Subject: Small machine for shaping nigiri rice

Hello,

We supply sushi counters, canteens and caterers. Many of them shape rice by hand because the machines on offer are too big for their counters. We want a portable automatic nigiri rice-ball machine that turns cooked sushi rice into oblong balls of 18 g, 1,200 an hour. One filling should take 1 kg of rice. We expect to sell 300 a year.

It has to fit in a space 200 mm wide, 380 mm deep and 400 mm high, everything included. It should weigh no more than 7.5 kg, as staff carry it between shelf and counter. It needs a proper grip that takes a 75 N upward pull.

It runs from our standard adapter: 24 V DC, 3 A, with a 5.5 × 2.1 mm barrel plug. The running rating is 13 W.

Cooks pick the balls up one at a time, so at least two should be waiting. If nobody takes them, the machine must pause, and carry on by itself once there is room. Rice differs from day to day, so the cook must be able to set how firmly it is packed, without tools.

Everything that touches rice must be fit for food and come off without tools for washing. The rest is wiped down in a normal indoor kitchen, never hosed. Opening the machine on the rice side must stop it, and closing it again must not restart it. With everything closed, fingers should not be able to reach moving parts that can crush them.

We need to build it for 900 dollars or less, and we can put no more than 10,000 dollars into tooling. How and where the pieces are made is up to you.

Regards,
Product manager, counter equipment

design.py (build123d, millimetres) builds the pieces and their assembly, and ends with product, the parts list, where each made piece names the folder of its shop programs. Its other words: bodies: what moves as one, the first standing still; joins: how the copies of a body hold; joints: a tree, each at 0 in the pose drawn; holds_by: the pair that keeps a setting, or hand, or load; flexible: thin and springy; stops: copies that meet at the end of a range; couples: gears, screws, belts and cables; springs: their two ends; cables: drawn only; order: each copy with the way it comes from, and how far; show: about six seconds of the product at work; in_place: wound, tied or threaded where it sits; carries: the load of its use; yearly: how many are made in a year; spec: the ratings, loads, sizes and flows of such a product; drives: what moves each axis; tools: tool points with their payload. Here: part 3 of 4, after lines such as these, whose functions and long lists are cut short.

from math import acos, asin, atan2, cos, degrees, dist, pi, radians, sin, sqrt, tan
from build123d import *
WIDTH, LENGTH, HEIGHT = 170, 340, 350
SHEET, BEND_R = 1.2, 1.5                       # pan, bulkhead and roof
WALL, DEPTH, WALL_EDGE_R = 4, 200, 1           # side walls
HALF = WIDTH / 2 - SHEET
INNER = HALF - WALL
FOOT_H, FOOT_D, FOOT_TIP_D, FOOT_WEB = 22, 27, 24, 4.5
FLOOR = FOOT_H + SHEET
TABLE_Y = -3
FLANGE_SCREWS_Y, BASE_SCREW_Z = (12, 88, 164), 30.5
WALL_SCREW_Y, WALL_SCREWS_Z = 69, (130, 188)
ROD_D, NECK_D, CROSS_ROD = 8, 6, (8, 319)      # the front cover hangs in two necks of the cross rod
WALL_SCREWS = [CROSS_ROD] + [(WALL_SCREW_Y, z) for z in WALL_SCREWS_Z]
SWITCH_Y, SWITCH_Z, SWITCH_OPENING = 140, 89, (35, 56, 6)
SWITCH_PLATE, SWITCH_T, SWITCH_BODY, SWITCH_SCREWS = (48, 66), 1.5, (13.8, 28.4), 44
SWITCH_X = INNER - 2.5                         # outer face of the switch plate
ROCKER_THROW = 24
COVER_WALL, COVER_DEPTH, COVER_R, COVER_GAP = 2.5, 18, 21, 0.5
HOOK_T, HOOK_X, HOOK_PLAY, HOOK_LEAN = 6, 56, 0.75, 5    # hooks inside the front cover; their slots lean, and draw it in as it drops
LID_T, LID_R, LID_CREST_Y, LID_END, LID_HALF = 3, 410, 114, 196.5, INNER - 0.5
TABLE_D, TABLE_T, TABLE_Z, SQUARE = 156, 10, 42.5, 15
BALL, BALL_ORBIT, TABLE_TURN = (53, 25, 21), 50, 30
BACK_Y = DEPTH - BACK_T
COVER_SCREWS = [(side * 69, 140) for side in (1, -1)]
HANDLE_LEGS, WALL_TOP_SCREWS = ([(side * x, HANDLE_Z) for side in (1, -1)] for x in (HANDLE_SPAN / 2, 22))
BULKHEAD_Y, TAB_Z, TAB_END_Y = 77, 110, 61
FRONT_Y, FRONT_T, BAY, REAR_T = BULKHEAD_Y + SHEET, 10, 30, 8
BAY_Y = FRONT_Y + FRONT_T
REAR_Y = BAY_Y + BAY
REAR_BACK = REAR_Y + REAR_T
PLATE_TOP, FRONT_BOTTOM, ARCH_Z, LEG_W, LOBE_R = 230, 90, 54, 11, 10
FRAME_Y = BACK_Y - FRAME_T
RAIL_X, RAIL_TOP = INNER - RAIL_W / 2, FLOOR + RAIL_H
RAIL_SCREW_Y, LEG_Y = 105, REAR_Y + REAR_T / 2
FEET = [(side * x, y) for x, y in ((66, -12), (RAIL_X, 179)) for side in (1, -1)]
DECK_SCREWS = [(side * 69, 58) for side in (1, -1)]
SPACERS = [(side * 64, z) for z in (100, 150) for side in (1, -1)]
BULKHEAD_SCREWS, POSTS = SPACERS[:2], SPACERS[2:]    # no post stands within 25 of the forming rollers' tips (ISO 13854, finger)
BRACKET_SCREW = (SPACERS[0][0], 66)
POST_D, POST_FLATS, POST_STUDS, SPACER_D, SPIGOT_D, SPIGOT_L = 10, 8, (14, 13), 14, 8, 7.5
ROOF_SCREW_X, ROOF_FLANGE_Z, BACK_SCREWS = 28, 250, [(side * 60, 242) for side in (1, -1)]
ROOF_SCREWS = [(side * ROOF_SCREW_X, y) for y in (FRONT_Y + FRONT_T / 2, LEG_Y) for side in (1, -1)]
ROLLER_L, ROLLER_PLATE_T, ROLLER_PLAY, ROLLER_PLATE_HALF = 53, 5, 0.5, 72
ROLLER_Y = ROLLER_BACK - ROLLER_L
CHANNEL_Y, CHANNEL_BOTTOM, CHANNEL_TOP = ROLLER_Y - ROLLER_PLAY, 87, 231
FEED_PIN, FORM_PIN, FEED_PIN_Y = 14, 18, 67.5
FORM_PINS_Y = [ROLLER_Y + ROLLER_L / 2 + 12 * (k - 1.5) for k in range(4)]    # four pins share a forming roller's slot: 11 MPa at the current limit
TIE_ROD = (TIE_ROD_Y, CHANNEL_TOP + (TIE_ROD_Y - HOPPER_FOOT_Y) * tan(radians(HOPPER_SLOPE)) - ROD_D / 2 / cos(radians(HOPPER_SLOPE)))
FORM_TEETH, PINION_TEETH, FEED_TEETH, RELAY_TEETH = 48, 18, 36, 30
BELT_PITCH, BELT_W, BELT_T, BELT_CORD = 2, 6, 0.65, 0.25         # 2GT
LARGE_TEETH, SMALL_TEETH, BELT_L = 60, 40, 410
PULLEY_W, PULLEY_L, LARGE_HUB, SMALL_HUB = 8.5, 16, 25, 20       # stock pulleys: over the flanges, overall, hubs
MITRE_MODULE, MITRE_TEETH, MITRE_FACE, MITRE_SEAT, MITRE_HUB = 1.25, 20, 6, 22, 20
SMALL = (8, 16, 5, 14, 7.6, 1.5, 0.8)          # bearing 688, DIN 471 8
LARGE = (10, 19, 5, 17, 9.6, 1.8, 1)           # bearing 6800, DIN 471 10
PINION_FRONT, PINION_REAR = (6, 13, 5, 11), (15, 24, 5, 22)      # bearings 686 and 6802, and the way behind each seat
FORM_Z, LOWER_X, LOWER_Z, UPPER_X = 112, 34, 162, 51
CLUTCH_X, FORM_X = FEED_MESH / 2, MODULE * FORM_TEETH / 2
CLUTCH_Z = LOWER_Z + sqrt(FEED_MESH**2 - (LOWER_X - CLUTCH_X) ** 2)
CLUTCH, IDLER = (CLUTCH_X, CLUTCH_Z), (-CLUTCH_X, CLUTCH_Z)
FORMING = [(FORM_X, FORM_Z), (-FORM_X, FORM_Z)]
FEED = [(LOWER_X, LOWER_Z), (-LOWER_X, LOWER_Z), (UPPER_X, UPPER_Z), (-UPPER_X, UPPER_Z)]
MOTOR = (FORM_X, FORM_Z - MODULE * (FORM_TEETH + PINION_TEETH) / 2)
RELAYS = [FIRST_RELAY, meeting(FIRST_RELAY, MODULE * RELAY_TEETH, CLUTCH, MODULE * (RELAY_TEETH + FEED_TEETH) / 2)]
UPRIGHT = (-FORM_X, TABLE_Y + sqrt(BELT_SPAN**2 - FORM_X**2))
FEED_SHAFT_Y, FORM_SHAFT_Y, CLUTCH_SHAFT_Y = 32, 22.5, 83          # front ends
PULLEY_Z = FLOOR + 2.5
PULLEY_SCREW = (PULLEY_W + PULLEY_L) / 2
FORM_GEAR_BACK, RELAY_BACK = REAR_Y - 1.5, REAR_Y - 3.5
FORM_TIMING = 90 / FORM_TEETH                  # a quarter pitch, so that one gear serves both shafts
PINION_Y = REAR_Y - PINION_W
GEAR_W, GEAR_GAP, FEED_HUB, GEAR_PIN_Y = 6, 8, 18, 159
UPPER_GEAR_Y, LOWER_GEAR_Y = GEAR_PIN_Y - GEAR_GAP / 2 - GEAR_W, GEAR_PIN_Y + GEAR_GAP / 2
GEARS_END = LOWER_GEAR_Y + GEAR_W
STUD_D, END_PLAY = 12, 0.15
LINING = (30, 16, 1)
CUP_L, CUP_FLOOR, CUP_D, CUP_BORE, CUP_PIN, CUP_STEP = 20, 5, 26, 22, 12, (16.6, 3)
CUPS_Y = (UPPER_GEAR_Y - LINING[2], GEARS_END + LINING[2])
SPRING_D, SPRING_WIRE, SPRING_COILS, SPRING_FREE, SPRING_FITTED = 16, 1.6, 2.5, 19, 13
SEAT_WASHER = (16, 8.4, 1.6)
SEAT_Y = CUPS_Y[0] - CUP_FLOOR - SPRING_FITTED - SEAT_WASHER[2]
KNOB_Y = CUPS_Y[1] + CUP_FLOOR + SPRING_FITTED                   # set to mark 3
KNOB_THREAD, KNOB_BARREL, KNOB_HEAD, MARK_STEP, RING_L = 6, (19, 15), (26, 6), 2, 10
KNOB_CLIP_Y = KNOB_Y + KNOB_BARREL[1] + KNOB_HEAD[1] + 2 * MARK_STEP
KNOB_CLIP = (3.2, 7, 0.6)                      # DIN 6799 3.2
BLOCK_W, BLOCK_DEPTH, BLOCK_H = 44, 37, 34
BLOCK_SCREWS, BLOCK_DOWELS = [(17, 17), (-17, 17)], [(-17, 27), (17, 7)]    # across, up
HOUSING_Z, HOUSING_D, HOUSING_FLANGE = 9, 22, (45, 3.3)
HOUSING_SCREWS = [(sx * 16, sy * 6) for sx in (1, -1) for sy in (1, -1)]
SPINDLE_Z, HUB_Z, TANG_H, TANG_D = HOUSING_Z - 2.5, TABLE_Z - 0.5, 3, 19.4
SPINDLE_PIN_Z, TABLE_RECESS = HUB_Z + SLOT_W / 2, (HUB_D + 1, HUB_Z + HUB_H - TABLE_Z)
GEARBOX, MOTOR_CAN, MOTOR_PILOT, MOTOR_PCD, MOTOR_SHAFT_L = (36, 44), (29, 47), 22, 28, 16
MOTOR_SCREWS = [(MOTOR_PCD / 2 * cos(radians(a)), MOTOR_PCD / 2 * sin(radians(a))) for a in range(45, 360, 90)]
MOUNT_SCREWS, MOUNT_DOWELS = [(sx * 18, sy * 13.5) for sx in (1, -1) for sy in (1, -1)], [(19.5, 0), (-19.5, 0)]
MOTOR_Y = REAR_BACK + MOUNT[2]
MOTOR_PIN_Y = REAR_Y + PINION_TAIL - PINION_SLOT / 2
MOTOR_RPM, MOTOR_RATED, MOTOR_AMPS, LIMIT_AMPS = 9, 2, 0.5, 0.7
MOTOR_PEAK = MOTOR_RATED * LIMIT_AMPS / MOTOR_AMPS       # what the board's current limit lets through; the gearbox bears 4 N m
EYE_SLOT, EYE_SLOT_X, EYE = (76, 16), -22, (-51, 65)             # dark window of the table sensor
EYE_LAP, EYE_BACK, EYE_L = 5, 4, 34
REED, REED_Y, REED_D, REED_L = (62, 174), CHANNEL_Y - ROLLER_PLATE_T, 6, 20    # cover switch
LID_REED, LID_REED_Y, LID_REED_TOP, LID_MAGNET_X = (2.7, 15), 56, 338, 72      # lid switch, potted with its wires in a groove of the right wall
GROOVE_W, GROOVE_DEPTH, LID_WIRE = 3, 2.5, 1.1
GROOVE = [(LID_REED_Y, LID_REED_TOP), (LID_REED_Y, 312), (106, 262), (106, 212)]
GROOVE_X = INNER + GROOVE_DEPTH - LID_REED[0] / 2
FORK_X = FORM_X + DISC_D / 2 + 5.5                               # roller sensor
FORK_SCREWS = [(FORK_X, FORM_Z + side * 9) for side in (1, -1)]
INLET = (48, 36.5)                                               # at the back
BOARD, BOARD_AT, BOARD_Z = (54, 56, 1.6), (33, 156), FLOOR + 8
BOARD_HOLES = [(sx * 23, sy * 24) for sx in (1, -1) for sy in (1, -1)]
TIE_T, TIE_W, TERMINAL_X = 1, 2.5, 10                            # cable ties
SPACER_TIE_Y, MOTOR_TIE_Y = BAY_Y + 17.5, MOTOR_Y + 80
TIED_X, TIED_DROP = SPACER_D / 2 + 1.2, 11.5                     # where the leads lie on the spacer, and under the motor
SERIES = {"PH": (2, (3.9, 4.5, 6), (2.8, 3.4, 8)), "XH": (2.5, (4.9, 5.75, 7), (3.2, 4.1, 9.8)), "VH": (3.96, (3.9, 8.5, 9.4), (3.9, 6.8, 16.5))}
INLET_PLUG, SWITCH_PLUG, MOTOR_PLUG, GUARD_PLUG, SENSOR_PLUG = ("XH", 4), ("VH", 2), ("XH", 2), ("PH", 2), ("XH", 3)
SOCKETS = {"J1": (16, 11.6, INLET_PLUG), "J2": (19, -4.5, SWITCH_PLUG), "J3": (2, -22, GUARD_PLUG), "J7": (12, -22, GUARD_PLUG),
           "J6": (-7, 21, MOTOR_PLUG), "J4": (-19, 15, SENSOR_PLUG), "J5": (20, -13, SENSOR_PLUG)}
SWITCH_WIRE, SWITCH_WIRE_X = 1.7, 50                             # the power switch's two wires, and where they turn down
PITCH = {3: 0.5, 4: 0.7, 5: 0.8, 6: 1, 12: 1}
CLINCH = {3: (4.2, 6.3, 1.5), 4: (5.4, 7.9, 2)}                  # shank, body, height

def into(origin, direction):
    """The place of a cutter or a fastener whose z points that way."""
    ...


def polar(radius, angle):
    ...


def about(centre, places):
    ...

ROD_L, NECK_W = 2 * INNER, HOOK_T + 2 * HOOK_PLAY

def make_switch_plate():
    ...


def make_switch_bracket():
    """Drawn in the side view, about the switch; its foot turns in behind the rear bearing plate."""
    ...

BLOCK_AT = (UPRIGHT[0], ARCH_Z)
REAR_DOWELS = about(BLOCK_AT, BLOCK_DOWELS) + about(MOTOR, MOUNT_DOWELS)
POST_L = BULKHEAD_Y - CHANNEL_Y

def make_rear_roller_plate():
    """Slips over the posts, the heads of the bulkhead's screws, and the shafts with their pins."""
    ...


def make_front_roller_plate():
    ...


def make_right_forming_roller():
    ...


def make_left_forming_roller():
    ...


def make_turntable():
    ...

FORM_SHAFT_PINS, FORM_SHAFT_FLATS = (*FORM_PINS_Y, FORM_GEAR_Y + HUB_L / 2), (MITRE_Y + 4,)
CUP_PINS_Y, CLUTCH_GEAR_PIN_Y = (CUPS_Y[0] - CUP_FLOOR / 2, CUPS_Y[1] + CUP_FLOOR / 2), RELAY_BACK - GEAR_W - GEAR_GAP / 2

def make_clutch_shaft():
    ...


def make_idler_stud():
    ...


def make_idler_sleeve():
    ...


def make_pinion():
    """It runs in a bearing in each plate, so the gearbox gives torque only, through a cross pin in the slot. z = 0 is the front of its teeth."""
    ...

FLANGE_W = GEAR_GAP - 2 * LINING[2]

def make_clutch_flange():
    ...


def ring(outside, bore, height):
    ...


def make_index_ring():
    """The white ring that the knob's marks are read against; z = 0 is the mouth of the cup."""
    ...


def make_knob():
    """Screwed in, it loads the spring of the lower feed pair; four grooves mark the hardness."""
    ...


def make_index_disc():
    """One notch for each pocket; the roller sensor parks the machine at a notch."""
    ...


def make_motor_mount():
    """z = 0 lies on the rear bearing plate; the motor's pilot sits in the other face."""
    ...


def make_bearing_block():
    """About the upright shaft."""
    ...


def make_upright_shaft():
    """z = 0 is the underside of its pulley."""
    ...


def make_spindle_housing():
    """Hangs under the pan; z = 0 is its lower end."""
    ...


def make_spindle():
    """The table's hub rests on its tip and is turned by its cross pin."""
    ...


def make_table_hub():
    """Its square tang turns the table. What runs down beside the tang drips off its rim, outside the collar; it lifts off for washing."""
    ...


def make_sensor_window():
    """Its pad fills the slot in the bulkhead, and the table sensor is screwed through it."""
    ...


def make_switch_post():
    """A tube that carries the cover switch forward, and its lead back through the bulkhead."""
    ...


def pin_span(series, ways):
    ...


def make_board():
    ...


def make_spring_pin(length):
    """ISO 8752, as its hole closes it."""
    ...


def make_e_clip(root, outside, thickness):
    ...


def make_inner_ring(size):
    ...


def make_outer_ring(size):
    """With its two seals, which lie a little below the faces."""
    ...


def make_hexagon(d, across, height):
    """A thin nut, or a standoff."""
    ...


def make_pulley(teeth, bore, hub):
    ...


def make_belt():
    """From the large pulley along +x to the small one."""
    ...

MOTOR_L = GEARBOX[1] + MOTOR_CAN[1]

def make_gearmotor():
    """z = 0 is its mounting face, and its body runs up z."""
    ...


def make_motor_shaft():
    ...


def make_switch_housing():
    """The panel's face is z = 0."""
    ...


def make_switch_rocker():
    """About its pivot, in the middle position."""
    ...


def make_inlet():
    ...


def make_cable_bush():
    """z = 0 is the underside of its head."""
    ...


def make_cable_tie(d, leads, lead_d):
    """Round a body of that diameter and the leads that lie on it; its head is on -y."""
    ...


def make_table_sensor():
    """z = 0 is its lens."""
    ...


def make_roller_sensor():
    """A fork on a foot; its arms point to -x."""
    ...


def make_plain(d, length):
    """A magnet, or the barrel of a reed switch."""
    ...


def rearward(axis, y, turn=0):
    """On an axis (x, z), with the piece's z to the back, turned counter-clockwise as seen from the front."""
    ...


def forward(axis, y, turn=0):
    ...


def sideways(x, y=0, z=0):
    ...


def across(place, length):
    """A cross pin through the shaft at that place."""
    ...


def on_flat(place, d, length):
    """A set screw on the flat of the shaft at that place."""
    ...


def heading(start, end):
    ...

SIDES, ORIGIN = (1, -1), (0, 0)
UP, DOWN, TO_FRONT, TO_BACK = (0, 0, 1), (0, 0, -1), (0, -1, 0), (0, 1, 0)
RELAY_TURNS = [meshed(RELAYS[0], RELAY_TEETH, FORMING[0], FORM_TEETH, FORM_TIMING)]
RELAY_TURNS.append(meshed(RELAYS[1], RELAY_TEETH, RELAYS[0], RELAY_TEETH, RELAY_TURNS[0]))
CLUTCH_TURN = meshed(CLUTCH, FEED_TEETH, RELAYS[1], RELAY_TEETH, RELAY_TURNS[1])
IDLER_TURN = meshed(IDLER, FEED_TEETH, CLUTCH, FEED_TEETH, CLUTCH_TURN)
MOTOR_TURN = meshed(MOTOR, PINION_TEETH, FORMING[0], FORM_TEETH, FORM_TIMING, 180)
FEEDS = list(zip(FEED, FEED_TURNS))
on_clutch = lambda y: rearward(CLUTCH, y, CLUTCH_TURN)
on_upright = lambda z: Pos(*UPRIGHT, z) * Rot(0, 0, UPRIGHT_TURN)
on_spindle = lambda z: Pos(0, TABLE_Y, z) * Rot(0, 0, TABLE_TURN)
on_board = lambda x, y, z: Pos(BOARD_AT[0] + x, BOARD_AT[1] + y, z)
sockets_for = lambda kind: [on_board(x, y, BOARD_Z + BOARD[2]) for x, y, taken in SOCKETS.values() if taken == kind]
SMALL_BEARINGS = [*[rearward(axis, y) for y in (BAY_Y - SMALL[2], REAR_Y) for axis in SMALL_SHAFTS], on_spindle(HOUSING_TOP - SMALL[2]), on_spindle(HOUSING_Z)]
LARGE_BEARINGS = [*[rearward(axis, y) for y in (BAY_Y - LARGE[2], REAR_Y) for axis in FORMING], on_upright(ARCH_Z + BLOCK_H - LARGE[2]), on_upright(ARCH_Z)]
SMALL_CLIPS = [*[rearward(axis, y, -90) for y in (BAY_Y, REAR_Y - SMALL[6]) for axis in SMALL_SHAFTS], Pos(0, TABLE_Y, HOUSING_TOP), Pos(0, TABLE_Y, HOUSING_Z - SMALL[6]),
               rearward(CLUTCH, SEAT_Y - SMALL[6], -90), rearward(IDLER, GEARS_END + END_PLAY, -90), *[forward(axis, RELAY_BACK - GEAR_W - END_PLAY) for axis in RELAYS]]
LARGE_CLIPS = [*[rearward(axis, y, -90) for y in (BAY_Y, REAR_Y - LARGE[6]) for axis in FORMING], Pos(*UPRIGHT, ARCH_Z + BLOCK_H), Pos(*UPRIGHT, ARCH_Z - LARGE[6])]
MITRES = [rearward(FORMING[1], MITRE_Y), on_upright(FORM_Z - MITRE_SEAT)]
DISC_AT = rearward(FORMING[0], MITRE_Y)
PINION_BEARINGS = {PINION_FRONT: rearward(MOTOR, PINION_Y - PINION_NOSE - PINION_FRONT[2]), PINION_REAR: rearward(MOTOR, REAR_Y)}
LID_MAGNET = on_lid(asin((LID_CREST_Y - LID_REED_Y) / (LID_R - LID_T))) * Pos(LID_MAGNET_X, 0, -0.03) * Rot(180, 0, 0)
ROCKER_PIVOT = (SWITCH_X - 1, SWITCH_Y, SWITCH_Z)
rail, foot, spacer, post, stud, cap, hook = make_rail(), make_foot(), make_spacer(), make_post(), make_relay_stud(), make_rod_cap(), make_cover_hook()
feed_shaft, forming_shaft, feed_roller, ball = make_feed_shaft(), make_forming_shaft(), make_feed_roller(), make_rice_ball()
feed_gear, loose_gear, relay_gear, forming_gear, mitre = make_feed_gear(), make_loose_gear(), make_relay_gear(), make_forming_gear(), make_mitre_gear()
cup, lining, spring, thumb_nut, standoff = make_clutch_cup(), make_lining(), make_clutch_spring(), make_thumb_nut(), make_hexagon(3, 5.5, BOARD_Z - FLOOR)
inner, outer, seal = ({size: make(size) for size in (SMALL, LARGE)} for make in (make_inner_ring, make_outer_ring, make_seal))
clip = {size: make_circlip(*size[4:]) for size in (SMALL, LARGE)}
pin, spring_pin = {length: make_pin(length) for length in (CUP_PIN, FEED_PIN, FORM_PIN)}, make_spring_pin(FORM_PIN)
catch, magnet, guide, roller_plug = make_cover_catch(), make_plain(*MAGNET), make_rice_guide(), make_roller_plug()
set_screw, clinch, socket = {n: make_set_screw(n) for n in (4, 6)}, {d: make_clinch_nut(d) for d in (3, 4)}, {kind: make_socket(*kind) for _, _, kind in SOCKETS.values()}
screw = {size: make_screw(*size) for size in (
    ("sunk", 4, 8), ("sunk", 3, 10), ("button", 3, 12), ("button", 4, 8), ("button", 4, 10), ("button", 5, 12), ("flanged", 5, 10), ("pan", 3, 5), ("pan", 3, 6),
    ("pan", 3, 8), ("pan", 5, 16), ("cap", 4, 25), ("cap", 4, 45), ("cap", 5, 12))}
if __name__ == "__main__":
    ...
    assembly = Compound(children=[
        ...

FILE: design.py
        forward(ORIGIN, BULKHEAD_Y) * make_rear_roller_plate(),  # Rear roller plate-1
        forward(ORIGIN, CHANNEL_Y) * make_front_roller_plate(),  # Front roller plate-1
        *[Pos(0, ROLLER_Y + ROLLER_L / 2) * Rot(90, turn, 0) * guide for turn in (0, 180)],  # Rice guide
        *[forward(axis, CHANNEL_Y - ROLLER_PLATE_T) * thumb_nut for axis in POSTS],  # Thumb nut
        *[rearward(axis, ROLLER_Y, turn) * feed_roller for axis, turn in FEEDS],  # Feed roller
        rearward(FORMING[0], ROLLER_Y) * make_right_forming_roller(),  # Right forming roller-1
        rearward(FORMING[1], ROLLER_Y) * make_left_forming_roller(),  # Left forming roller-1
        *[rearward(axis, ROLLER_Y) * roller_plug for axis in FORMING],  # Roller plug
        on_spindle(TABLE_Z) * make_turntable(),  # Turntable-1
        *[on_spindle(TABLE_Z + TABLE_T) * Rot(0, 0, -90 * k) * Pos(BALL_ORBIT, 0) * ball for k in range(3)],  # Rice ball
        *[rearward(axis, FEED_SHAFT_Y, turn) * feed_shaft for axis, turn in FEEDS],  # Feed shaft
        *[rearward(axis, FORM_SHAFT_Y) * forming_shaft for axis in FORMING],  # Forming shaft
        on_clutch(CLUTCH_SHAFT_Y) * make_clutch_shaft(),  # Clutch shaft-1
        *[place * inner[SMALL] for place in SMALL_BEARINGS],  # Small inner ring
        *[place * outer[SMALL] for place in SMALL_BEARINGS],  # Small outer ring
        *[place * inner[LARGE] for place in LARGE_BEARINGS],  # Large inner ring
        *[place * outer[LARGE] for place in LARGE_BEARINGS],  # Large outer ring
        *[place * clip[SMALL] for place in SMALL_CLIPS],  # Small circlip
        *[place * clip[LARGE] for place in LARGE_CLIPS],  # Large circlip
        *[rearward(axis, FRONT_Y) * seal[SMALL] for axis in FEED],  # Small seal
        *[rearward(axis, FRONT_Y) * seal[LARGE] for axis in FORMING],  # Large seal
        *[forward(axis, GEARS_END, turn) * feed_gear for axis, turn in FEEDS[:2]],  # Feed gear
        *[rearward(axis, UPPER_GEAR_Y, turn) * feed_gear for axis, turn in FEEDS[2:]],  # Feed gear
        forward(CLUTCH, RELAY_BACK, CLUTCH_TURN) * feed_gear,  # Feed gear-5
        *[rearward(axis, y, turn) * loose_gear for axis, turn in ((CLUTCH, CLUTCH_TURN), (IDLER, IDLER_TURN)) for y in (LOWER_GEAR_Y, UPPER_GEAR_Y)],  # Loose gear
        *[forward(axis, RELAY_BACK, turn) * relay_gear for axis, turn in zip(RELAYS, RELAY_TURNS)],  # Relay gear
        *[forward(axis, REAR_Y) * stud for axis in RELAYS],  # Relay stud
        *[forward(axis, FORM_GEAR_BACK, FORM_TIMING) * forming_gear for axis in FORMING],  # Forming gear
        rearward(IDLER, REAR_BACK) * make_idler_stud(),  # Idler stud-1
        rearward(IDLER, UPPER_GEAR_Y + GEAR_W + END_PLAY) * make_idler_sleeve(),  # Idler sleeve-1
        on_clutch(GEAR_PIN_Y - FLANGE_W / 2) * make_clutch_flange(),  # Clutch flange-1
        forward(CLUTCH, CUPS_Y[0], CLUTCH_TURN) * cup,  # Clutch cup-1
        on_clutch(CUPS_Y[1]) * cup,  # Clutch cup-2
        *[rearward(CLUTCH, y + step) * lining for y in (UPPER_GEAR_Y, LOWER_GEAR_Y) for step in (-LINING[2], GEAR_W)],  # Lining
        *[rearward(CLUTCH, y) * spring for y in (SEAT_Y + SEAT_WASHER[2], KNOB_Y - SPRING_FITTED)],  # Clutch spring
        rearward(CLUTCH, SEAT_Y) * ring(*SEAT_WASHER),  # Spring seat-1
        rearward(CLUTCH, CUPS_Y[1] + CUP_L) * make_index_ring(),  # Index ring-1
        rearward(CLUTCH, KNOB_Y) * make_knob(),  # Hardness knob-1
        rearward(CLUTCH, KNOB_CLIP_Y, -90) * make_e_clip(*KNOB_CLIP),  # Knob circlip-1
        rearward(MOTOR, REAR_BACK) * make_motor_mount(),  # Motor mount-1
        rearward(MOTOR, MOTOR_Y) * make_gearmotor(),  # Gearmotor-1
        rearward(MOTOR, MOTOR_Y, MOTOR_TURN) * make_motor_shaft(),  # Motor shaft-1
        rearward(MOTOR, PINION_Y, MOTOR_TURN) * make_pinion(),  # Pinion-1
        PINION_BEARINGS[PINION_FRONT] * make_inner_ring(PINION_FRONT),  # Nose inner ring-1
        PINION_BEARINGS[PINION_FRONT] * make_outer_ring(PINION_FRONT),  # Nose outer ring-1
        PINION_BEARINGS[PINION_REAR] * make_inner_ring(PINION_REAR),  # Tail inner ring-1
        PINION_BEARINGS[PINION_REAR] * make_outer_ring(PINION_REAR),  # Tail outer ring-1
        DISC_AT * make_index_disc(),  # Index disc-1
        on_upright(PULLEY_Z) * make_pulley(LARGE_TEETH, LARGE[0], LARGE_HUB),  # Large pulley-1
        on_spindle(PULLEY_Z) * make_pulley(SMALL_TEETH, SMALL[0], SMALL_HUB),  # Small pulley-1
        Pos(*UPRIGHT, PULLEY_Z + PULLEY_W / 2) * Rot(0, 0, heading(UPRIGHT, (0, TABLE_Y))) * make_belt(),  # Table belt-1
        *[place * mitre for place in MITRES],  # Mitre gear
        Pos(*UPRIGHT, ARCH_Z) * make_bearing_block(),  # Bearing block-1
        on_upright(PULLEY_Z) * make_upright_shaft(),  # Upright shaft-1
        Pos(0, TABLE_Y, HOUSING_Z) * make_spindle_housing(),  # Spindle housing-1
        on_spindle(SPINDLE_Z) * make_spindle(),  # Spindle-1
        on_spindle(HUB_Z) * make_table_hub(),  # Table hub-1
        *[across(rearward(axis, FEED_PIN_Y, turn), FEED_PIN) * pin[FEED_PIN] for axis, turn in FEEDS],  # Pin 3x14
        across(rearward(MOTOR, MOTOR_PIN_Y, MOTOR_TURN), FEED_PIN) * pin[FEED_PIN],  # Pin 3x14-5
        *[across(rearward(axis, y), FORM_PIN) * pin[FORM_PIN] for axis in FORMING for y in FORM_PINS_Y],  # Pin 3x18
        *[across(rearward(axis, GEAR_PIN_Y, turn), FORM_PIN) * spring_pin for axis, turn in FEEDS],  # Spring pin 3x18
        *[across(rearward(axis, FORM_SHAFT_PINS[-1]), FORM_PIN) * spring_pin for axis in FORMING],  # Spring pin 3x18
        across(on_clutch(CLUTCH_GEAR_PIN_Y), FORM_PIN) * spring_pin,  # Spring pin 3x18-7
        across(on_clutch(GEAR_PIN_Y), 24) * make_spring_pin(24),  # Spring pin 3x24-1
        *[across(on_clutch(y), CUP_PIN) * pin[CUP_PIN] for y in CUP_PINS_Y],  # Pin 3x12
        *[rearward(axis, REAR_Y) * pin[CUP_PIN] for axis in REAR_DOWELS],  # Pin 3x12
        across(on_spindle(SPINDLE_PIN_Z), CUP_PIN) * pin[CUP_PIN],  # Pin 3x12-7
        *[on_flat(on(PULLEY_Z + PULLEY_SCREW), size[0], 6) * set_screw[6] for on, size in ((on_upright, LARGE), (on_spindle, SMALL))],  # Set screw M4x6
        *[on_flat(place * Pos(0, 0, 4), LARGE[0], 4) * set_screw[4] for place in MITRES + [DISC_AT]],  # Set screw M4x4
        sideways(SWITCH_X - SWITCH_T, SWITCH_Y, SWITCH_Z) * make_switch_plate(),  # Switch plate-1
        sideways(SWITCH_X - 2 * SWITCH_T, SWITCH_Y, SWITCH_Z) * make_switch_bracket(),  # Switch bracket-1
        sideways(SWITCH_X, SWITCH_Y, SWITCH_Z) * make_switch_housing(),  # Power switch-1
        sideways(*ROCKER_PIVOT) * Rot(ROCKER_THROW / 2, 0, 0) * make_switch_rocker(),  # Switch rocker-1
        rearward(INLET, BACK_Y + SHEET) * make_inlet(),  # Inlet-1
        forward(INLET, BACK_Y) * make_hexagon(8, 13, 4),  # Inlet nut-1
        forward((EYE_SLOT_X, EYE[1]), FRONT_Y) * make_sensor_window(),  # Sensor window-1
        rearward(EYE, BULKHEAD_Y) * make_table_sensor(),  # Table sensor-1
        rearward(EYE, FRONT_Y + EYE_BACK) * make_hexagon(12, 18, 6),  # Sensor nut-1
        rearward(EYE, REAR_BACK) * make_cable_bush(),  # Cable bush-1
        rearward(SPACERS[0], SPACER_TIE_Y) * make_cable_tie(SPACER_D, [(s * TIED_X, 0) for s in SIDES], 2.4),  # Spacer tie-1
        rearward(MOTOR, MOTOR_TIE_Y) * make_cable_tie(MOTOR_CAN[0], [(s * TERMINAL_X, TIED_DROP) for s in SIDES], 1.5),  # Motor tie-1
        rearward((FORK_X, FORM_Z), REAR_BACK) * make_roller_sensor(),  # Roller sensor-1
        rearward(REED, REED_Y) * make_switch_post(),  # Switch post-1
        rearward(REED, REED_Y) * make_plain(REED_D - 0.1, REED_L),  # Cover switch-1
        Pos(GROOVE_X, LID_REED_Y, LID_REED_TOP - LID_REED[1]) * make_plain(*LID_REED),  # Lid switch-1
        on_board(0, 0, BOARD_Z) * make_board(),  # Board-1
        *[place * socket[MOTOR_PLUG] for place in sockets_for(MOTOR_PLUG)],  # Two-way plug
        *[place * socket[SENSOR_PLUG] for place in sockets_for(SENSOR_PLUG)],  # Three-way plug
        *[place * socket[INLET_PLUG] for place in sockets_for(INLET_PLUG)],  # Four-way plug
        *[place * socket[SWITCH_PLUG] for place in sockets_for(SWITCH_PLUG)],  # Latching plug
        *[place * socket[GUARD_PLUG] for place in sockets_for(GUARD_PLUG)],  # Small plug
        *[on_board(x, y, FLOOR) * standoff for x, y in BOARD_HOLES],  # Standoff
        *[Pos(x, TABLE_Y + y, FLOOR) * clinch[3] for x, y in HOUSING_SCREWS],  # Clinch nut M3
        *[into((SWITCH_X - 2 * SWITCH_T, SWITCH_Y, SWITCH_Z + s * SWITCH_SCREWS / 2), (-1, 0, 0)) * clinch[3] for s in SIDES],  # Clinch nut M3
        *[into((s * (INNER - SHEET), WALL_SCREW_Y, z), (-s, 0, 0)) * clinch[4] for s in SIDES for z in WALL_SCREWS_Z],  # Clinch nut M4
        *[forward(axis, FRAME_Y - SHEET) * clinch[4] for axis in BACK_SCREWS],  # Clinch nut M4
        *[forward(axis, FRAME_Y) * clinch[4] for axis in COVER_SCREWS + WALL_TOP_SCREWS],  # Clinch nut M4
        *[into((s * HALF, y, z), (s, 0, 0)) * screw["sunk", 4, 8] for s in SIDES for y, z in WALL_SCREWS],  # Wall screw
        *[into((s * WIDTH / 2, y, BASE_SCREW_Z), (s, 0, 0)) * screw["button", 3, 12] for s in SIDES for y in FLANGE_SCREWS_Y],  # Flange screw
        *[into((x, y, FOOT_H - FOOT_WEB), DOWN) * screw["pan", 5, 16] for x, y in FEET],  # Foot screw
        *[into((s * RAIL_X, LEG_Y, FOOT_H), DOWN) * screw["cap", 4, 25] for s in SIDES],  # Leg screw
        rearward(SPACERS[0], REAR_BACK + SWITCH_T) * screw["flanged", 5, 10],  # Screw M5x10-1
        *[rearward(axis, REAR_BACK) * screw["flanged", 5, 10] for axis in SPACERS[1:] + RELAYS],  # Screw M5x10
        forward(IDLER, REAR_Y) * screw["flanged", 5, 10],  # Screw M5x10-7
        *[forward(axis, BULKHEAD_Y) * screw["button", 5, 12] for axis in BULKHEAD_SCREWS],  # Bulkhead screw
        *[forward(axis, REAR_BACK) * screw["sunk", 3, 10] for axis in about(MOTOR, MOTOR_SCREWS)],  # Motor screw
        *[rearward(axis, REAR_BACK + BLOCK_DEPTH) * screw["cap", 4, 45] for axis in about(BLOCK_AT, BLOCK_SCREWS)],  # Block screw
        *[forward(axis, FRAME_Y) * screw["cap", 5, 12] for axis in HANDLE_LEGS],  # Handle screw
        *[Pos(x, y, PLATE_TOP + SHEET) * screw["button", 4, 8] for x, y in ROOF_SCREWS],  # Screw M4x8
        *[rearward(axis, DEPTH) * screw["button", 4, 8] for axis in WALL_TOP_SCREWS],  # Screw M4x8
        *[rearward(axis, BACK_Y + COVER_WALL) * screw["button", 4, 8] for axis in COVER_SCREWS],  # Screw M4x8
        rearward(BRACKET_SCREW, REAR_BACK + SWITCH_T) * screw["button", 4, 8],  # Screw M4x8-9
        *[into((x, y, FOOT_H), DOWN) * screw["button", 4, 10] for x, y in [(s * RAIL_X, RAIL_SCREW_Y) for s in SIDES] + DECK_SCREWS],  # Screw M4x10
        *[rearward((s * RAIL_X, BASE_SCREW_Z), BACK_Y + SHEET) * screw["button", 4, 10] for s in SIDES],  # Screw M4x10
        *[rearward(axis, DEPTH) * screw["button", 4, 10] for axis in BACK_SCREWS],  # Screw M4x10
        *[rearward(axis, MOTOR_Y) * screw["button", 4, 10] for axis in about(MOTOR, MOUNT_SCREWS)],  # Screw M4x10
        *[on_board(x, y, BOARD_Z + BOARD[2]) * screw["pan", 3, 5] for x, y in BOARD_HOLES],  # Screw M3x5
        *[into((x, y, FOOT_H), DOWN) * screw["pan", 3, 5] for x, y in about(BOARD_AT, BOARD_HOLES)],  # Screw M3x5
        *[into((x, TABLE_Y + y, FOOT_H - HOUSING_FLANGE[1]), DOWN) * screw["pan", 3, 6] for x, y in HOUSING_SCREWS],  # Screw M3x6
        *[sideways(SWITCH_X, SWITCH_Y, SWITCH_Z + s * SWITCH_SCREWS / 2) * screw["pan", 3, 6] for s in SIDES],  # Screw M3x6
        *[forward((s * RAIL_X, BASE_SCREW_Z), BULKHEAD_Y) * screw["pan", 3, 6] for s in SIDES],  # Screw M3x6
        *[rearward(axis, REAR_BACK + 3) * screw["pan", 3, 8] for axis in FORK_SCREWS],  # Screw M3x8
    ])


# ---------------------------------------------------------------- the product
def copies(name, *numbers):
    return [f"{name}-{n}" for n in numbers]


def first(name, count):
    return copies(name, *range(1, count + 1))


def made(name, material, finish, **more):
    return {name: {"folder": name.lower().replace(" ", "_"), "material": material, "finish": finish, **more}}


def bought(name, sold_as, **more):
    return {name: {"bought": sold_as, **more}}


def thread(male, d, start, end, pitch=None):
    return {"male": male, "d": d, "pitch": pitch or PITCH[d], "from": list(start), "to": list(end)}


def along_z(male, d, start, end, pitch=None):
    return thread(male, d, (0, 0, start), (0, 0, end), pitch)


def for_set_screw(z, bore, outside):
    return [thread(False, 4, (-outside, 0, z), (-bore / 2, 0, z))]


def hinge(name, at, axis, **more):
    return {"name": name, "type": "hinge", "on": "frame", "moves": name, "at": list(at), "axis": list(axis), **more}


def roller_hinge(name, axis, clockwise):
    """Its positive way is the way it works, as seen from the front."""
    return hinge(name, (axis[0], BAY_Y, axis[1]), TO_BACK if clockwise else TO_FRONT)


def lifts_out(name, on, at, height, **more):
    """A washable piece that only lies or hangs in its place."""
    return {"name": name, "type": "slide", "on": on, "moves": name, "at": list(at), "axis": list(UP), "range": [0, height], "loose": True, **more}


def couple(follows, drive, ratio, *between):
    return {"follows": follows, "drive": drive, "ratio": ratio, "between": list(between)}


def put(names, way=None, travel=0):
    step = {"put": [names] if isinstance(names, str) else names}
    return {**step, "from": list(way), "travel": travel} if way else step


def group(name, *steps):
    return {"group": name, "steps": list(steps)}


def lead(d, finish, *corners):
    """A cable through these corners, bent to a little over three diameters."""
    points, through = [Vector(c) for c in corners], []
    ways = [(b - a).normalized() for a, b in zip(points, points[1:])]
    through.append((points[0], ways[0]))
    for corner, before, after in zip(points[1:], ways, ways[1:]):
        setback = 3.3 * d * tan(radians(before.get_angle(after)) / 2)
        through += [(corner - before * setback, before), (corner + after * setback, after)]
    through.append((points[-1], ways[-1]))
    return {"d": d, "finish": finish, "through": [["frame", [round(v, 2) for v in p], [round(v, 3) for v in w]] for p, w in through]}


def plug(name, way=0, rise=0):
    """Above the middle of a plug, or above its first (-1) or last (1) way."""
    x, y, (series, ways) = SOCKETS[name]
    *_, height = SERIES[series][2]
    return BOARD_AT[0] + x + way * pin_span(series, ways) / 2, BOARD_AT[1] + y, BOARD_Z + BOARD[2] + height + rise


TIE_FRONT, TIE_BACK = SPACER_TIE_Y - 8.5, SPACER_TIE_Y + 8.5

def past_spacer(side, name, way=0):
    """The corners of a guard's lead through the tie on the lower right spacer, and under the rear plate to its plug."""
    x, z, low = SPACERS[0][0] + side * TIED_X + way * LID_WIRE / 2, SPACERS[0][1], plug(name, way, 8)
    return (x, TIE_FRONT, z), (x, TIE_BACK, z), (x, TIE_BACK, 72), (low[0], TIE_BACK, low[2]), low, plug(name, way)


def lid_wire(way):
    """One of the lid switch's two wires, down its groove and on to the board."""
    bed, free = (x + way * LID_WIRE / 2 for x in (GROOVE_X, INNER - 4))
    y, z = GROOVE[-1]
    return lead(LID_WIRE, "grey plastic", (bed, LID_REED_Y, LID_REED_TOP - LID_REED[1]), *[(bed, *corner) for corner in GROOVE[1:-1]], (bed, y, z + 10),
                (free, y, z), (free, TIE_FRONT, SPACERS[0][1] + 30), *past_spacer(1, "J7", way))


STEEL, TURNED, ALUMINIUM, FOLDED, ACETAL = "stainless steel 304", "stainless steel 303", "aluminium 6061-T6", "aluminium 5052-H32", "acetal (POM)"
LAMINATE, BROWN = "phenolic laminate", "#7a4a22 plastic"
WHITE, MILKY, GREY, PTFE = "#f2f0ec plastic", "#f6f6f2 plastic", "#8a8582 plastic", "#1c1c1e paint"
GEAR_MOTOR = "DC gear motor 36 mm, 24 V 12 W, 9 rpm, 2 N m, with thermal cut-out"
LEFT, RIGHT = (-1, 0, 0), (1, 0, 0)
FEED_NAMES = ["lower right feed", "lower left feed", "upper right feed", "upper left feed"]
MOTOR_RATIO = FORM_TEETH / PINION_TEETH
WIRES = ((-1, "red plastic"), (1, "black plastic"))
BOARD_PLUGS = ["Two-way plug-1", *first("Three-way plug", 2), "Four-way plug-1", "Latching plug-1", *first("Small plug", 2)]
CUP_LIFTS = (CUPS_Y[0] - CUP_L - REAR_BACK, KNOB_Y + KNOB_BARREL[1] - (CUPS_Y[1] + CUP_L + RING_L))
HOPPER_LIFT, COVER_LIFT, COVER_WAY = 125, 12, (0, *polar(1, radians(90 + HOOK_LEAN)))
LID_MAGNET_WAY = [round(-v, 4) for v in LID_MAGNET.z_axis.direction]
MOTOR_END = MOTOR_Y + MOTOR_L + 4
local_x = lambda turn: (cos(radians(turn)), 0, sin(radians(turn)))
pin_way = lambda turn, side=1: local_x(turn + 90 * side)
bearing = lambda size, n: [f"{size} inner ring-{n}", f"{size} outer ring-{n}"]
STUD_THREAD, ROD_THREADS = along_z(False, 5, -SPIGOT_L, 11 - SPIGOT_L), [along_z(False, 4, 0, 10), along_z(False, 4, ROD_L, ROD_L - 10)]
ROCKER = "rocker switch for a panel cut-out of 14 x 28.6, 24 V 10 A"


def shaft_with_bearings(name, size, front, rear, *steps):
    """A shaft takes what lies between its circlips, then these and its bearings, and slides into the front plate."""
    return (group(name, *steps, put(f"{size} circlip-{front}", TO_FRONT, 75), put(f"{size} circlip-{rear}", TO_BACK, 95),
                  put(bearing(size, front), TO_FRONT, 75), put(bearing(size, rear), TO_BACK, 95)), put(f"@{name}", TO_BACK, 110))


product = {
    "name": "Nigiri rice-ball former, 18 g",
    "yearly": 300,
    "pieces": {
        **made("Base pan", STEEL, "stainless steel"), **made("Rail", ALUMINIUM, "aluminium"), **made("Deck", "ABS", WHITE), **made("Collar", "ABS", WHITE),
        **made("Bulkhead", STEEL, "stainless steel"), **made("Roof", FOLDED, "aluminium"), **made("Rear frame", FOLDED, "aluminium"),
        **made("Front bearing plate", ALUMINIUM, "aluminium"), **made("Rear bearing plate", ALUMINIUM, "aluminium"),
        **made("Spacer", ALUMINIUM, "aluminium", threads=[STUD_THREAD, along_z(False, 5, BAY + SPIGOT_L, BAY + SPIGOT_L - 11)]),
        **made("Post", TURNED, "stainless steel", threads=[along_z(True, 5, -2, -POST_STUDS[0]), along_z(True, 5, POST_L + 2, POST_L + POST_STUDS[1])]),
        **made("Right wall", "ABS", WHITE), **made("Left wall", "ABS", WHITE), **made("Back wall", "ABS", WHITE), **made("Back cover", "ABS", WHITE),
        **made("Tie rod", TURNED, "stainless steel", threads=ROD_THREADS), **made("Cross rod", TURNED, "stainless steel", threads=ROD_THREADS),
        **made("Rod cap", TURNED, "stainless steel", threads=[along_z(True, 4, -2, -12)]), **made("Handle", "aluminium 6063-T6", "aluminium"),
        **made("Front cover", "ABS", WHITE), **made("Pane", "acrylic", "clear"), **made("Cover hook", "ABS", WHITE), **made("Cover catch", "ABS", WHITE),
        **made("Magnet cap", "ABS", WHITE), **made("Lid", "ABS", WHITE), **made("Lid strip", "ABS", WHITE),
        **made("Hopper right", FOLDED, PTFE), **made("Hopper left", FOLDED, PTFE), **made("Hopper front", FOLDED, PTFE), **made("Hopper floor", FOLDED, PTFE),
        **made("Rear roller plate", "HDPE", GREY), **made("Rice guide", "HDPE", GREY), **made("Front roller plate", "acrylic", "clear"), **made("Turntable", "HDPE", MILKY),
        **made("Feed roller", "HDPE", MILKY), **made("Right forming roller", "HDPE", MILKY), **made("Left forming roller", "HDPE", MILKY), **made("Roller plug", "HDPE", MILKY),
        **made("Feed shaft", TURNED, "stainless steel"), **made("Forming shaft", TURNED, "stainless steel"), **made("Upright shaft", TURNED, "stainless steel"),
        **made("Clutch shaft", TURNED, "stainless steel", threads=[along_z(True, KNOB_THREAD, KNOB_Y - CLUTCH_SHAFT_Y, KNOB_CLIP_Y - CLUTCH_SHAFT_Y)]),
        **made("Feed gear", ACETAL, "white plastic"), **made("Loose gear", LAMINATE, BROWN), **made("Relay gear", LAMINATE, BROWN),
        **made("Forming gear", "steel C45", "blackened steel"), **made("Pinion", "alloy steel 42CrMo4", "blackened steel"),
        **made("Idler stud", TURNED, "stainless steel", threads=[STUD_THREAD]), **made("Relay stud", TURNED, "stainless steel", threads=[STUD_THREAD]),
        **made("Idler sleeve", ACETAL, "white plastic"), **made("Motor mount", ALUMINIUM, "aluminium"),
        **made("Clutch flange", TURNED, "stainless steel"), **made("Clutch cup", ALUMINIUM, "aluminium"), **made("Lining", "cork", "cork"),
        **made("Clutch spring", STEEL, "stainless steel"), **made("Index ring", "ABS", "white plastic"), **made("Index disc", ALUMINIUM, "aluminium"),
        **made("Hardness knob", "brass C360", "brass", threads=[along_z(False, KNOB_THREAD, 0, KNOB_BARREL[1] + KNOB_HEAD[1])]),
        **made("Bearing block", ALUMINIUM, "aluminium"), **made("Spindle housing", ALUMINIUM, "aluminium"), **made("Spindle", TURNED, "stainless steel"),
        **made("Table hub", TURNED, "stainless steel"),
        **made("Switch plate", STEEL, "stainless steel"), **made("Switch bracket", STEEL, "stainless steel"), **made("Switch post", STEEL, "stainless steel"),
        **made("Sensor window", "acrylic", "#2a0d0d plastic", threads=[thread(False, 12, (EYE[0] - EYE_SLOT_X, 0, -EYE_BACK), (EYE[0] - EYE_SLOT_X, 0, SHEET))]),
        **made("Board", "FR4", "green plastic"),
        **bought("Rice ball", "ball of sushi rice, 18 g", finish="#f4efdf plastic", material="rice", grams=18, prop=True),
        **bought("Foot", "rubber foot 27 x 22 with steel washer", finish="black rubber", material="rubber", grams=12),
        **bought("Gearmotor", GEAR_MOTOR, finish="steel", material="steel", grams=340,
                 threads=[thread(False, 3, (x, y, 0), (x, y, 8)) for x, y in MOTOR_SCREWS]),
        **bought("Motor shaft", GEAR_MOTOR, finish="steel", material="steel", grams=15),
        **bought("Large pulley", "timing pulley 2GT for a 6 belt, 60 teeth, bore 10", finish="aluminium", material="aluminium", grams=32,
                 threads=for_set_screw(PULLEY_SCREW, LARGE[0], LARGE_HUB / 2)),
        **bought("Small pulley", "timing pulley 2GT for a 6 belt, 40 teeth, bore 8", finish="aluminium", material="aluminium", grams=15,
                 threads=for_set_screw(PULLEY_SCREW, SMALL[0], SMALL_HUB / 2)),
        **bought("Table belt", f"timing belt {BELT_L}-2GT-{BELT_W}", finish="black rubber", material="rubber", grams=3.3),
        **bought("Mitre gear", "stock mitre gear, module 1.25, 20 teeth, bore 10", finish="blackened steel", material="steel", grams=26,
                 threads=for_set_screw(4, LARGE[0], MITRE_HUB / 2)),
        **bought("Small inner ring", "BEARING 688"), **bought("Small outer ring", "BEARING 688"),
        **bought("Large inner ring", "BEARING 6800"), **bought("Large outer ring", "BEARING 6800"),
        **bought("Nose inner ring", "BEARING 686"), **bought("Nose outer ring", "BEARING 686"),
        **bought("Tail inner ring", "BEARING 6802"), **bought("Tail outer ring", "BEARING 6802"),
        **bought("Small circlip", "external circlip DIN 471, 8 x 0.8", finish="blackened steel", material="spring steel", grams=0.2, flexible=True),
        **bought("Large circlip", "external circlip DIN 471, 10 x 1", finish="blackened steel", material="spring steel", grams=0.4, flexible=True),
        **bought("Knob circlip", "DIN6799 3.2", flexible=True),
        **bought("Small seal", "lip seal 8 x 14 x 4, food-grade FKM", finish="black rubber", material="rubber FKM", grams=1),
        **bought("Large seal", "lip seal 10 x 17 x 4, food-grade FKM", finish="black rubber", material="rubber FKM", grams=1.5),
        **bought("Spring seat", "ISO7089 M8"), **bought("Thumb nut", "DIN466 M5", finish="stainless steel"), **bought("Magnet", "MAGNET 5x5"),
        **bought("Power switch", ROCKER, finish="black plastic", material="PA6", grams=7),
        **bought("Switch rocker", ROCKER, finish="#b3161c plastic", material="PC", grams=2),
        **bought("Inlet", "JACK 5.5x2.1"), **bought("Inlet nut", "ISO4035 M8x1"), **bought("Sensor nut", "ISO4035 M12x1"),
        **bought("Table sensor", "photoelectric sensor M12, diffuse, range 140 mm, dark-on, 24 V 0.5 W, NPN, IP67", finish="#8c1414 plastic", material="PBT", grams=12,
                 threads=[along_z(True, 12, 0, EYE_L - 4)]),
        **bought("Roller sensor", "fork light barrier, 5 mm slot, dark-on, 24 V 0.4 W, NPN", finish="black plastic", material="PBT", grams=4),
        **bought("Cover switch", "sealed magnetic reed switch 6 x 20, 24 V 0.5 A", finish="black plastic", material="PA6", grams=2),
        **bought("Lid switch", "sealed magnetic reed switch 2.7 x 15, 24 V 0.5 A", finish="black plastic", material="PA6", grams=0.5),
        **bought("Knob cap", "rubber dome cap for a hole of 34, 20 high", finish="#f2f0ec rubber", material="rubber EPDM", grams=6),
        **bought("Deck seal", "food-grade polyurethane adhesive sealant, bead of 2 mm", finish="#f2f0ec rubber", material="polyurethane rubber", grams=1),
        **bought("Cable bush", "rubber cable grommet for a hole of 8, bore 4", finish="black rubber", material="rubber", grams=0.5),
        **{name: {"bought": "cable tie 2.5 x 140", "finish": "white plastic", "material": "PA6", "grams": 0.3, "flexible": True} for name in ("Spacer tie", "Motor tie")},
        **bought("Two-way plug", "JST XH socket and plug, 2 ways, 3 A", finish="white plastic", material="PA6", grams=0.5),
        **bought("Three-way plug", "JST XH socket and plug, 3 ways, 3 A", finish="white plastic", material="PA6", grams=0.7),
        **bought("Four-way plug", "JST XH socket and plug, 4 ways, 3 A", finish="white plastic", material="PA6", grams=0.9),
        **bought("Latching plug", "JST VH socket and plug, 2 ways, 7 A", finish="white plastic", material="PA6", grams=1.5),
        **bought("Small plug", "JST PH socket and plug, 2 ways, 2 A", finish="white plastic", material="PA6", grams=0.3),
        **bought("Standoff", "hexagon spacer M3 x 8, 5.5 across flats, tapped through", finish="brass", material="brass", grams=1.3, threads=[along_z(False, 3, 0, BOARD_Z - FLOOR)]),
        # clinch nuts are the hardened stainless kind that is made for stainless sheet
        **{f"Clinch nut M{d}": {"bought": f"CLINCH M{d}", "finish": "stainless steel", "material": "hardened stainless steel"} for d in CLINCH},
        **{f"Pin 3x{n}": {"bought": f"ISO2338 3x{n}", "finish": "stainless steel"} for n in (CUP_PIN, FEED_PIN, FORM_PIN)},
        **{f"Spring pin 3x{n}": {"bought": f"slotted spring pin ISO 8752, 3 x {n}", "finish": "blackened steel", "material": "spring steel", "grams": round(0.035 * n, 1)} for n in (FORM_PIN, 24)},
        # set screws, and the screws of studs and motor, go in with thread locker
        **bought("Set screw M4x4", "ISO4026 M4x4"), **bought("Set screw M4x6", "ISO4026 M4x6"),
        **{name: {"bought": size, "finish": "stainless steel"} for name, size in (
            ("Wall screw", "ISO10642 M4x8"), ("Flange screw", "ISO7380 M3x12"), ("Foot screw", "ISO7045 M5x16"), ("Leg screw", "ISO4762 M4x25"),
            ("Motor screw", "ISO10642 M3x10"), ("Block screw", "ISO4762 M4x45"), ("Handle screw", "ISO4762 M5x12"), ("Screw M4x8", "ISO7380 M4x8"),
            ("Screw M4x10", "ISO7380 M4x10"), ("Screw M3x5", "ISO7045 M3x5"), ("Screw M3x6", "ISO7045 M3x6"), ("Screw M3x8", "ISO7045 M3x8"),
            ("Bulkhead screw", "ISO7380 M5x12"))},
        **bought("Screw M5x10", "flanged button screw M5 x 10, ISO 7380-2", finish="stainless steel", material=STEEL, grams=3, threads=[along_z(True, 5, 0, -10)]),
    },
    "bodies": {
        "frame": [],
        "right forming": ["Forming shaft-1", "Right forming roller-1", "Roller plug-1", "Forming gear-1", "Index disc-1", "Set screw M4x4-3", *first("Pin 3x18", 4), "Spring pin 3x18-5",
                          *copies("Large inner ring", 1, 3), *copies("Large circlip", 1, 3)],
        "left forming": ["Forming shaft-2", "Left forming roller-1", "Roller plug-2", "Forming gear-2", "Mitre gear-1", "Set screw M4x4-1",
                         *copies("Pin 3x18", 5, 6, 7, 8), "Spring pin 3x18-6", *copies("Large inner ring", 2, 4), *copies("Large circlip", 2, 4)],
        "motor": ["Motor shaft-1", "Pinion-1", "Pin 3x14-5", "Nose inner ring-1", "Tail inner ring-1"],
        **{name: [f"Feed shaft-{n}", f"Feed roller-{n}", f"Feed gear-{n}", f"Pin 3x14-{n}", f"Spring pin 3x18-{n}", *copies("Small inner ring", n, n + 5),
                  *copies("Small circlip", n, n + 5)] for n, name in enumerate(FEED_NAMES, 1)},
        # its two loose gears turn with it only up to the set torque
        "clutch": ["Clutch shaft-1", "Feed gear-5", "Spring pin 3x18-7", "Clutch flange-1", "Spring pin 3x24-1", "Spring seat-1", "Knob circlip-1",
                   *first("Loose gear", 2), *first("Lining", 4), *first("Clutch spring", 2), *first("Pin 3x12", 2),
                   *copies("Small inner ring", 5, 10), *copies("Small circlip", 5, 10, 13)],
        "upper cup": ["Clutch cup-1"],
        "lower cup": ["Clutch cup-2", "Index ring-1"],
        "hardness": ["Hardness knob-1"],
        "lower idler": ["Loose gear-3"],
        "upper idler": ["Loose gear-4"],
        "first relay": ["Relay gear-1"],
        "second relay": ["Relay gear-2"],
        "upright": ["Upright shaft-1", "Mitre gear-2", "Large pulley-1", "Set screw M4x6-1", "Set screw M4x4-2", *copies("Large inner ring", 5, 6), *copies("Large circlip", 5, 6)],
        "table": ["Spindle-1", "Pin 3x12-7", "Table hub-1", "Turntable-1", "Small pulley-1", "Set screw M4x6-2", *first("Rice ball", 3),
                  *copies("Small inner ring", 11, 12), *copies("Small circlip", 11, 12)],
        "power": ["Switch rocker-1"],
        "lid": ["Lid-1", "Lid strip-1", "Magnet cap-1", "Magnet-3"],
        "hopper": ["Hopper floor-1", "Hopper right-1", "Hopper left-1", "Hopper front-1"],
        "front cover": ["Front cover-1", "Pane-1", *first("Cover hook", 2), *first("Cover catch", 2), *first("Magnet", 2)],
    },
    "joins": [
        *[[f"{size} {part}-{n}", shaft, how] for part, how in (("inner ring", "press"), ("circlip", "snap")) for size, shafts in (
            ("Small", (first("Feed shaft", 4) + ["Clutch shaft-1"]) * 2 + ["Spindle-1"] * 2), ("Large", first("Forming shaft", 2) * 2 + ["Upright shaft-1"] * 2))
          for n, shaft in enumerate(shafts, 1)],
        *[[f"Small circlip-{n}", on, "snap"] for n, on in enumerate(["Clutch shaft-1", "Idler stud-1", *first("Relay stud", 2)], 13)], ["Knob circlip-1", "Clutch shaft-1", "snap"],
        *[[name, "Front bearing plate-1", "press"] for name in first("Small seal", 4) + first("Large seal", 2) + ["Switch post-1"]],
        *[[name, "Rear bearing plate-1", "press"] for name in ["Cable bush-1"] + copies("Pin 3x12", 3, 4, 5, 6)],
        *[[f"{pin}-{n}", f"Feed shaft-{n}", "press"] for pin in ("Pin 3x14", "Spring pin 3x18") for n in (1, 2, 3, 4)],
        *[[f"Pin 3x18-{n}", shaft, "press"] for n, shaft in enumerate(["Forming shaft-1"] * 4 + ["Forming shaft-2"] * 4, 1)],
        *[[f"Spring pin 3x18-{n}", shaft, "press"] for n, shaft in enumerate(first("Forming shaft", 2), 5)],
        ["Pin 3x14-5", "Motor shaft-1", "press"], ["Pin 3x12-7", "Spindle-1", "press"], *[[f"{end} inner ring-1", "Pinion-1", "press"] for end in ("Nose", "Tail")],
        *[[name, "Clutch shaft-1", "press"] for name in ["Spring pin 3x18-7", "Spring pin 3x24-1"] + first("Pin 3x12", 2)],
        *[[f"Clinch nut M3-{n}", sheet, "press"] for n, sheet in enumerate(["Base pan-1"] * 4 + ["Switch bracket-1"] * 2, 1)],
        *[[f"Clinch nut M4-{n}", sheet, "press"] for n, sheet in enumerate(["Bulkhead-1"] * 4 + ["Roof-1"] * 2 + ["Rear frame-1"] * 4, 1)],
        *[[f"Lining-{n}", face, "glue"] for n, face in enumerate(copies("Loose gear", 2, 2, 1, 1), 1)],
        *[[name, "Front cover-1", "glue"] for name in ["Pane-1"] + first("Cover hook", 2) + first("Cover catch", 2)],
        # magnets and reed switches are potted in food-grade epoxy
        *[[f"Magnet-{n}", holder, "glue"] for n, holder in enumerate(first("Cover catch", 2) + ["Magnet cap-1"], 1)], ["Lid switch-1", "Right wall-1", "glue"],
        *[["Deck seal-1", face, "glue"] for face in ("Deck-1", "Bulkhead-1", "Right wall-1", "Left wall-1")], ["Knob cap-1", "Back cover-1", "snap"],
        ["Collar-1", "Deck-1", "glue"], ["Magnet cap-1", "Lid-1", "glue"], ["Lid strip-1", "Lid-1", "glue"], ["Index ring-1", "Clutch cup-2", "glue"],
        ["Sensor window-1", "Bulkhead-1", "glue"], ["Cover switch-1", "Switch post-1", "glue"],
        ["Power switch-1", "Switch plate-1", "snap"], ["Spacer tie-1", "Spacer-1", "tie"], ["Motor tie-1", "Gearmotor-1", "tie"],
        # TIG corner seams, ground smooth before the coat
        *[[f"Hopper {side}-1", f"Hopper {end}-1", "weld"] for side in ("right", "left") for end in ("front", "floor")],
        # spin-welded, and faced off flush
        ["Roller plug-1", "Right forming roller-1", "weld"], ["Roller plug-2", "Left forming roller-1", "weld"],
        *[[name, "Board-1", "solder"] for name in BOARD_PLUGS],
        ["Table hub-1", "Spindle-1", "rests"], ["Turntable-1", "Table hub-1", "rests"], *[[name, "Turntable-1", "rests"] for name in first("Rice ball", 3)],
    ],
    "joints": [
        roller_hinge("right forming", FORMING[0], False), roller_hinge("left forming", FORMING[1], True), roller_hinge("motor", MOTOR, True),
        roller_hinge("first relay", RELAYS[0], True), roller_hinge("second relay", RELAYS[1], False),
        roller_hinge("clutch", CLUTCH, True), roller_hinge("lower idler", IDLER, False), roller_hinge("upper idler", IDLER, False),
        *[roller_hinge(name, axis, axis[0] < 0) for name, axis in zip(FEED_NAMES, FEED)],
        hinge("upright", (*UPRIGHT, ARCH_Z), DOWN), hinge("table", (0, TABLE_Y, TABLE_Z), DOWN),
        {"name": "hardness", "type": "screw", "on": "clutch", "moves": "hardness", "at": [CLUTCH_X, KNOB_Y, CLUTCH_Z], "axis": list(TO_FRONT), "pitch": PITCH[KNOB_THREAD],
         "range": [-720 * MARK_STEP, 360 * MARK_STEP], "holds_by": ["Clutch spring-2", "Hardness knob-1"]},
        *[{"name": name, "type": "slide", "on": "clutch", "moves": name, "at": [CLUTCH_X, y, CLUTCH_Z], "axis": list(way), "range": [0, lift]}
          for name, y, way, lift in zip(("upper cup", "lower cup"), CUPS_Y, (TO_FRONT, TO_BACK), CUP_LIFTS)],
        lifts_out("hopper", "frame", (0, *TIE_ROD), HOPPER_LIFT), lifts_out("lid", "hopper", (0, LID_CREST_Y, HEIGHT), 30),
        lifts_out("front cover", "frame", (0, *CROSS_ROD), COVER_LIFT, axis=list(COVER_WAY), after={"hopper": HOPPER_LIFT}),
        hinge("power", ROCKER_PIVOT, TO_FRONT, range=[0, ROCKER_THROW], holds_by=["Switch rocker-1", "Power switch-1"]),
    ],
    "stops": [
        {"joint": "upper cup", "at": 0, "between": ["Clutch cup-1", "Lining-1"]},
        {"joint": "upper cup", "at": CUP_LIFTS[0], "between": ["Clutch cup-1", "Rear bearing plate-1"]},
        {"joint": "lower cup", "at": 0, "between": ["Clutch cup-2", "Lining-4"]},
        {"joint": "lower cup", "at": CUP_LIFTS[1], "between": ["Index ring-1", "Hardness knob-1"]},
        {"joint": "hardness", "at": 360 * MARK_STEP, "between": ["Hardness knob-1", "Clutch shaft-1"]},
        {"joint": "hardness", "at": -720 * MARK_STEP, "between": ["Hardness knob-1", "Knob circlip-1"]},
    ],
    "couples": [
        couple("motor", "right forming", MOTOR_RATIO, "Pinion-1", "Forming gear-1"),
        couple("left forming", "right forming", 1, "Forming gear-2", "Forming gear-1"),
        couple("first relay", "right forming", FORM_TEETH / RELAY_TEETH, "Relay gear-1", "Forming gear-1"),
        couple("second relay", "first relay", 1, "Relay gear-2", "Relay gear-1"), couple("clutch", "second relay", RELAY_TEETH / FEED_TEETH, "Feed gear-5", "Relay gear-2"),
        couple("lower right feed", "clutch", 1, "Feed gear-1", "Loose gear-1"), couple("upper right feed", "clutch", 1, "Feed gear-3", "Loose gear-2"),
        couple("lower idler", "clutch", 1, "Loose gear-3", "Loose gear-1"), couple("upper idler", "clutch", 1, "Loose gear-4", "Loose gear-2"),
        couple("lower left feed", "lower idler", 1, "Feed gear-2", "Loose gear-3"), couple("upper left feed", "upper idler", 1, "Feed gear-4", "Loose gear-4"),
        couple("upright", "left forming", 1, "Mitre gear-2", "Mitre gear-1"),
        {"follows": "table", "drive": "upright", "between": ["Small pulley-1", "Large pulley-1"], "belt": "Table belt-1"},
    ],
    "springs": [{"copy": "Clutch spring-2", "from": ["lower cup", [CLUTCH_X, KNOB_Y - SPRING_FITTED, CLUTCH_Z]], "to": ["hardness", [CLUTCH_X, KNOB_Y, CLUTCH_Z]]},
                {"copy": "Clutch spring-1", "from": ["clutch", [CLUTCH_X, SEAT_Y + SEAT_WASHER[2], CLUTCH_Z]], "to": ["upper cup", [CLUTCH_X, CUPS_Y[0] - CUP_FLOOR, CLUTCH_Z]]}],
    "drives": [{"joint": "right forming", "by": ["Gearmotor-1", "Motor shaft-1"], "rated": round(0.95 * MOTOR_RATED * MOTOR_RATIO, 1),
                "peak": round(0.95 * MOTOR_PEAK * MOTOR_RATIO, 1), "speed": 6 * MOTOR_RPM / MOTOR_RATIO, "brake": False}],
    "tools": [{"on": "Turntable-1", "at": [0, TABLE_Y - BALL_ORBIT, TABLE_Z + TABLE_T], "payload_kg": 0.12}],
    # One rail: 24 V, 3 A from the outside adapter. Inlet (J1) -> resettable 0.75 A fuse -> reverse diode -> power switch (J2).
    # Cover switch (J3) and lid switch (J7): 70 mA, in series behind 56 ohms; they feed the 18 V coil of relay K1 and both sensors. The lid lies on the hopper, so it proves that too.
    # K1 pulls in only as the power is switched on, and then holds itself: after an open guard or a jam the machine stays off until it is switched off and on.
    # Motor (J6): 0.5 A running; fed through K1, which shorts it when off, and a transistor that limits it to 0.7 A. After 0.3 s at that limit K1 drops.
    # Table sensor (J4, on while it sees no ball) and roller sensor (J5, on between notches): 20 mA each; either turns the transistor on, so a full table stops the rollers at a notch.
    # Plugs: inlet XH 4 ways (the outer two are wired), power switch VH 2, motor XH 2, guards PH 2, sensors XH 3.
    "cables": [
        *[lead(1.5, colour, (INLET[0] + way * 1.25, BACK_Y + SHEET - 13, INLET[1]), (INLET[0] + way * 1.25, 180, INLET[1]), (INLET[0] + way * 1.25, 180, plug("J1", way, 7)[2]),
               plug("J1", way, 7), plug("J1", way)) for way, colour in WIRES],
        *[lead(SWITCH_WIRE, "red plastic", (SWITCH_X - 19, SWITCH_Y, SWITCH_Z - 6 * way), *[(SWITCH_WIRE_X + way * SWITCH_WIRE, SWITCH_Y, z) for z in (SWITCH_Z - 6 * way, 72)],
               plug("J2", way, 9), plug("J2", way)) for way, _ in WIRES],
        *[lead(1.5, colour, *[(MOTOR[0] + TERMINAL_X * way, y, MOTOR[1] - drop) for y, drop in (
               (MOTOR_END, 0), (MOTOR_END + 5.5, 0), (MOTOR_END + 5.5, TIED_DROP), (BACK_Y + 6, TIED_DROP))],
               (plug("J6", way)[0], BACK_Y - 8, 55), plug("J6", way, 55 - plug("J6")[2]), plug("J6", way)) for way, colour in WIRES],
        lead(2.4, "grey plastic", (REED[0], REED_Y + REED_L, REED[1]), (REED[0], TIE_FRONT, REED[1]), (REED[0] - 9, TIE_FRONT, REED[1] - 14), *past_spacer(-1, "J3")),
        *[lid_wire(way) for way in SIDES],
        lead(3, "black plastic", (EYE[0], BULKHEAD_Y + EYE_L, EYE[1]), (EYE[0], 184, EYE[1]), (-24, 184, 54), (-8, plug("J4")[1], 54), plug("J4", 0, 54 - plug("J4")[2]), plug("J4")),
        lead(2.4, "black plastic", (FORK_X + 3.5, REAR_BACK + 8, FORM_Z), (plug("J5")[0] + 2.5, REAR_BACK + 8, FORM_Z), (plug("J5")[0] + 2.5, REAR_BACK + 8, 74), plug("J5", 0, 12), plug("J5")),
    ],
    "order": [
        put("Base pan-1"), put(first("Clinch nut M3", 4), UP, 30), put(first("Rail", 2), UP, 30), put(first("Screw M4x10", 2), DOWN, 15),
        put("Spindle housing-1", DOWN, 15), put(first("Screw M3x6", 4), DOWN, 20),
        group("spindle", put("Spindle-1"), put("Small pulley-1", UP, 35), put("Set screw M4x6-2", (*polar(-1, radians(TABLE_TURN)), 0), 20),
              put("Pin 3x12-7", (*polar(1, radians(TABLE_TURN + 90)), 0), 20),
              put("Small circlip-11", DOWN, 20), put(bearing("Small", 11), DOWN, 20)),
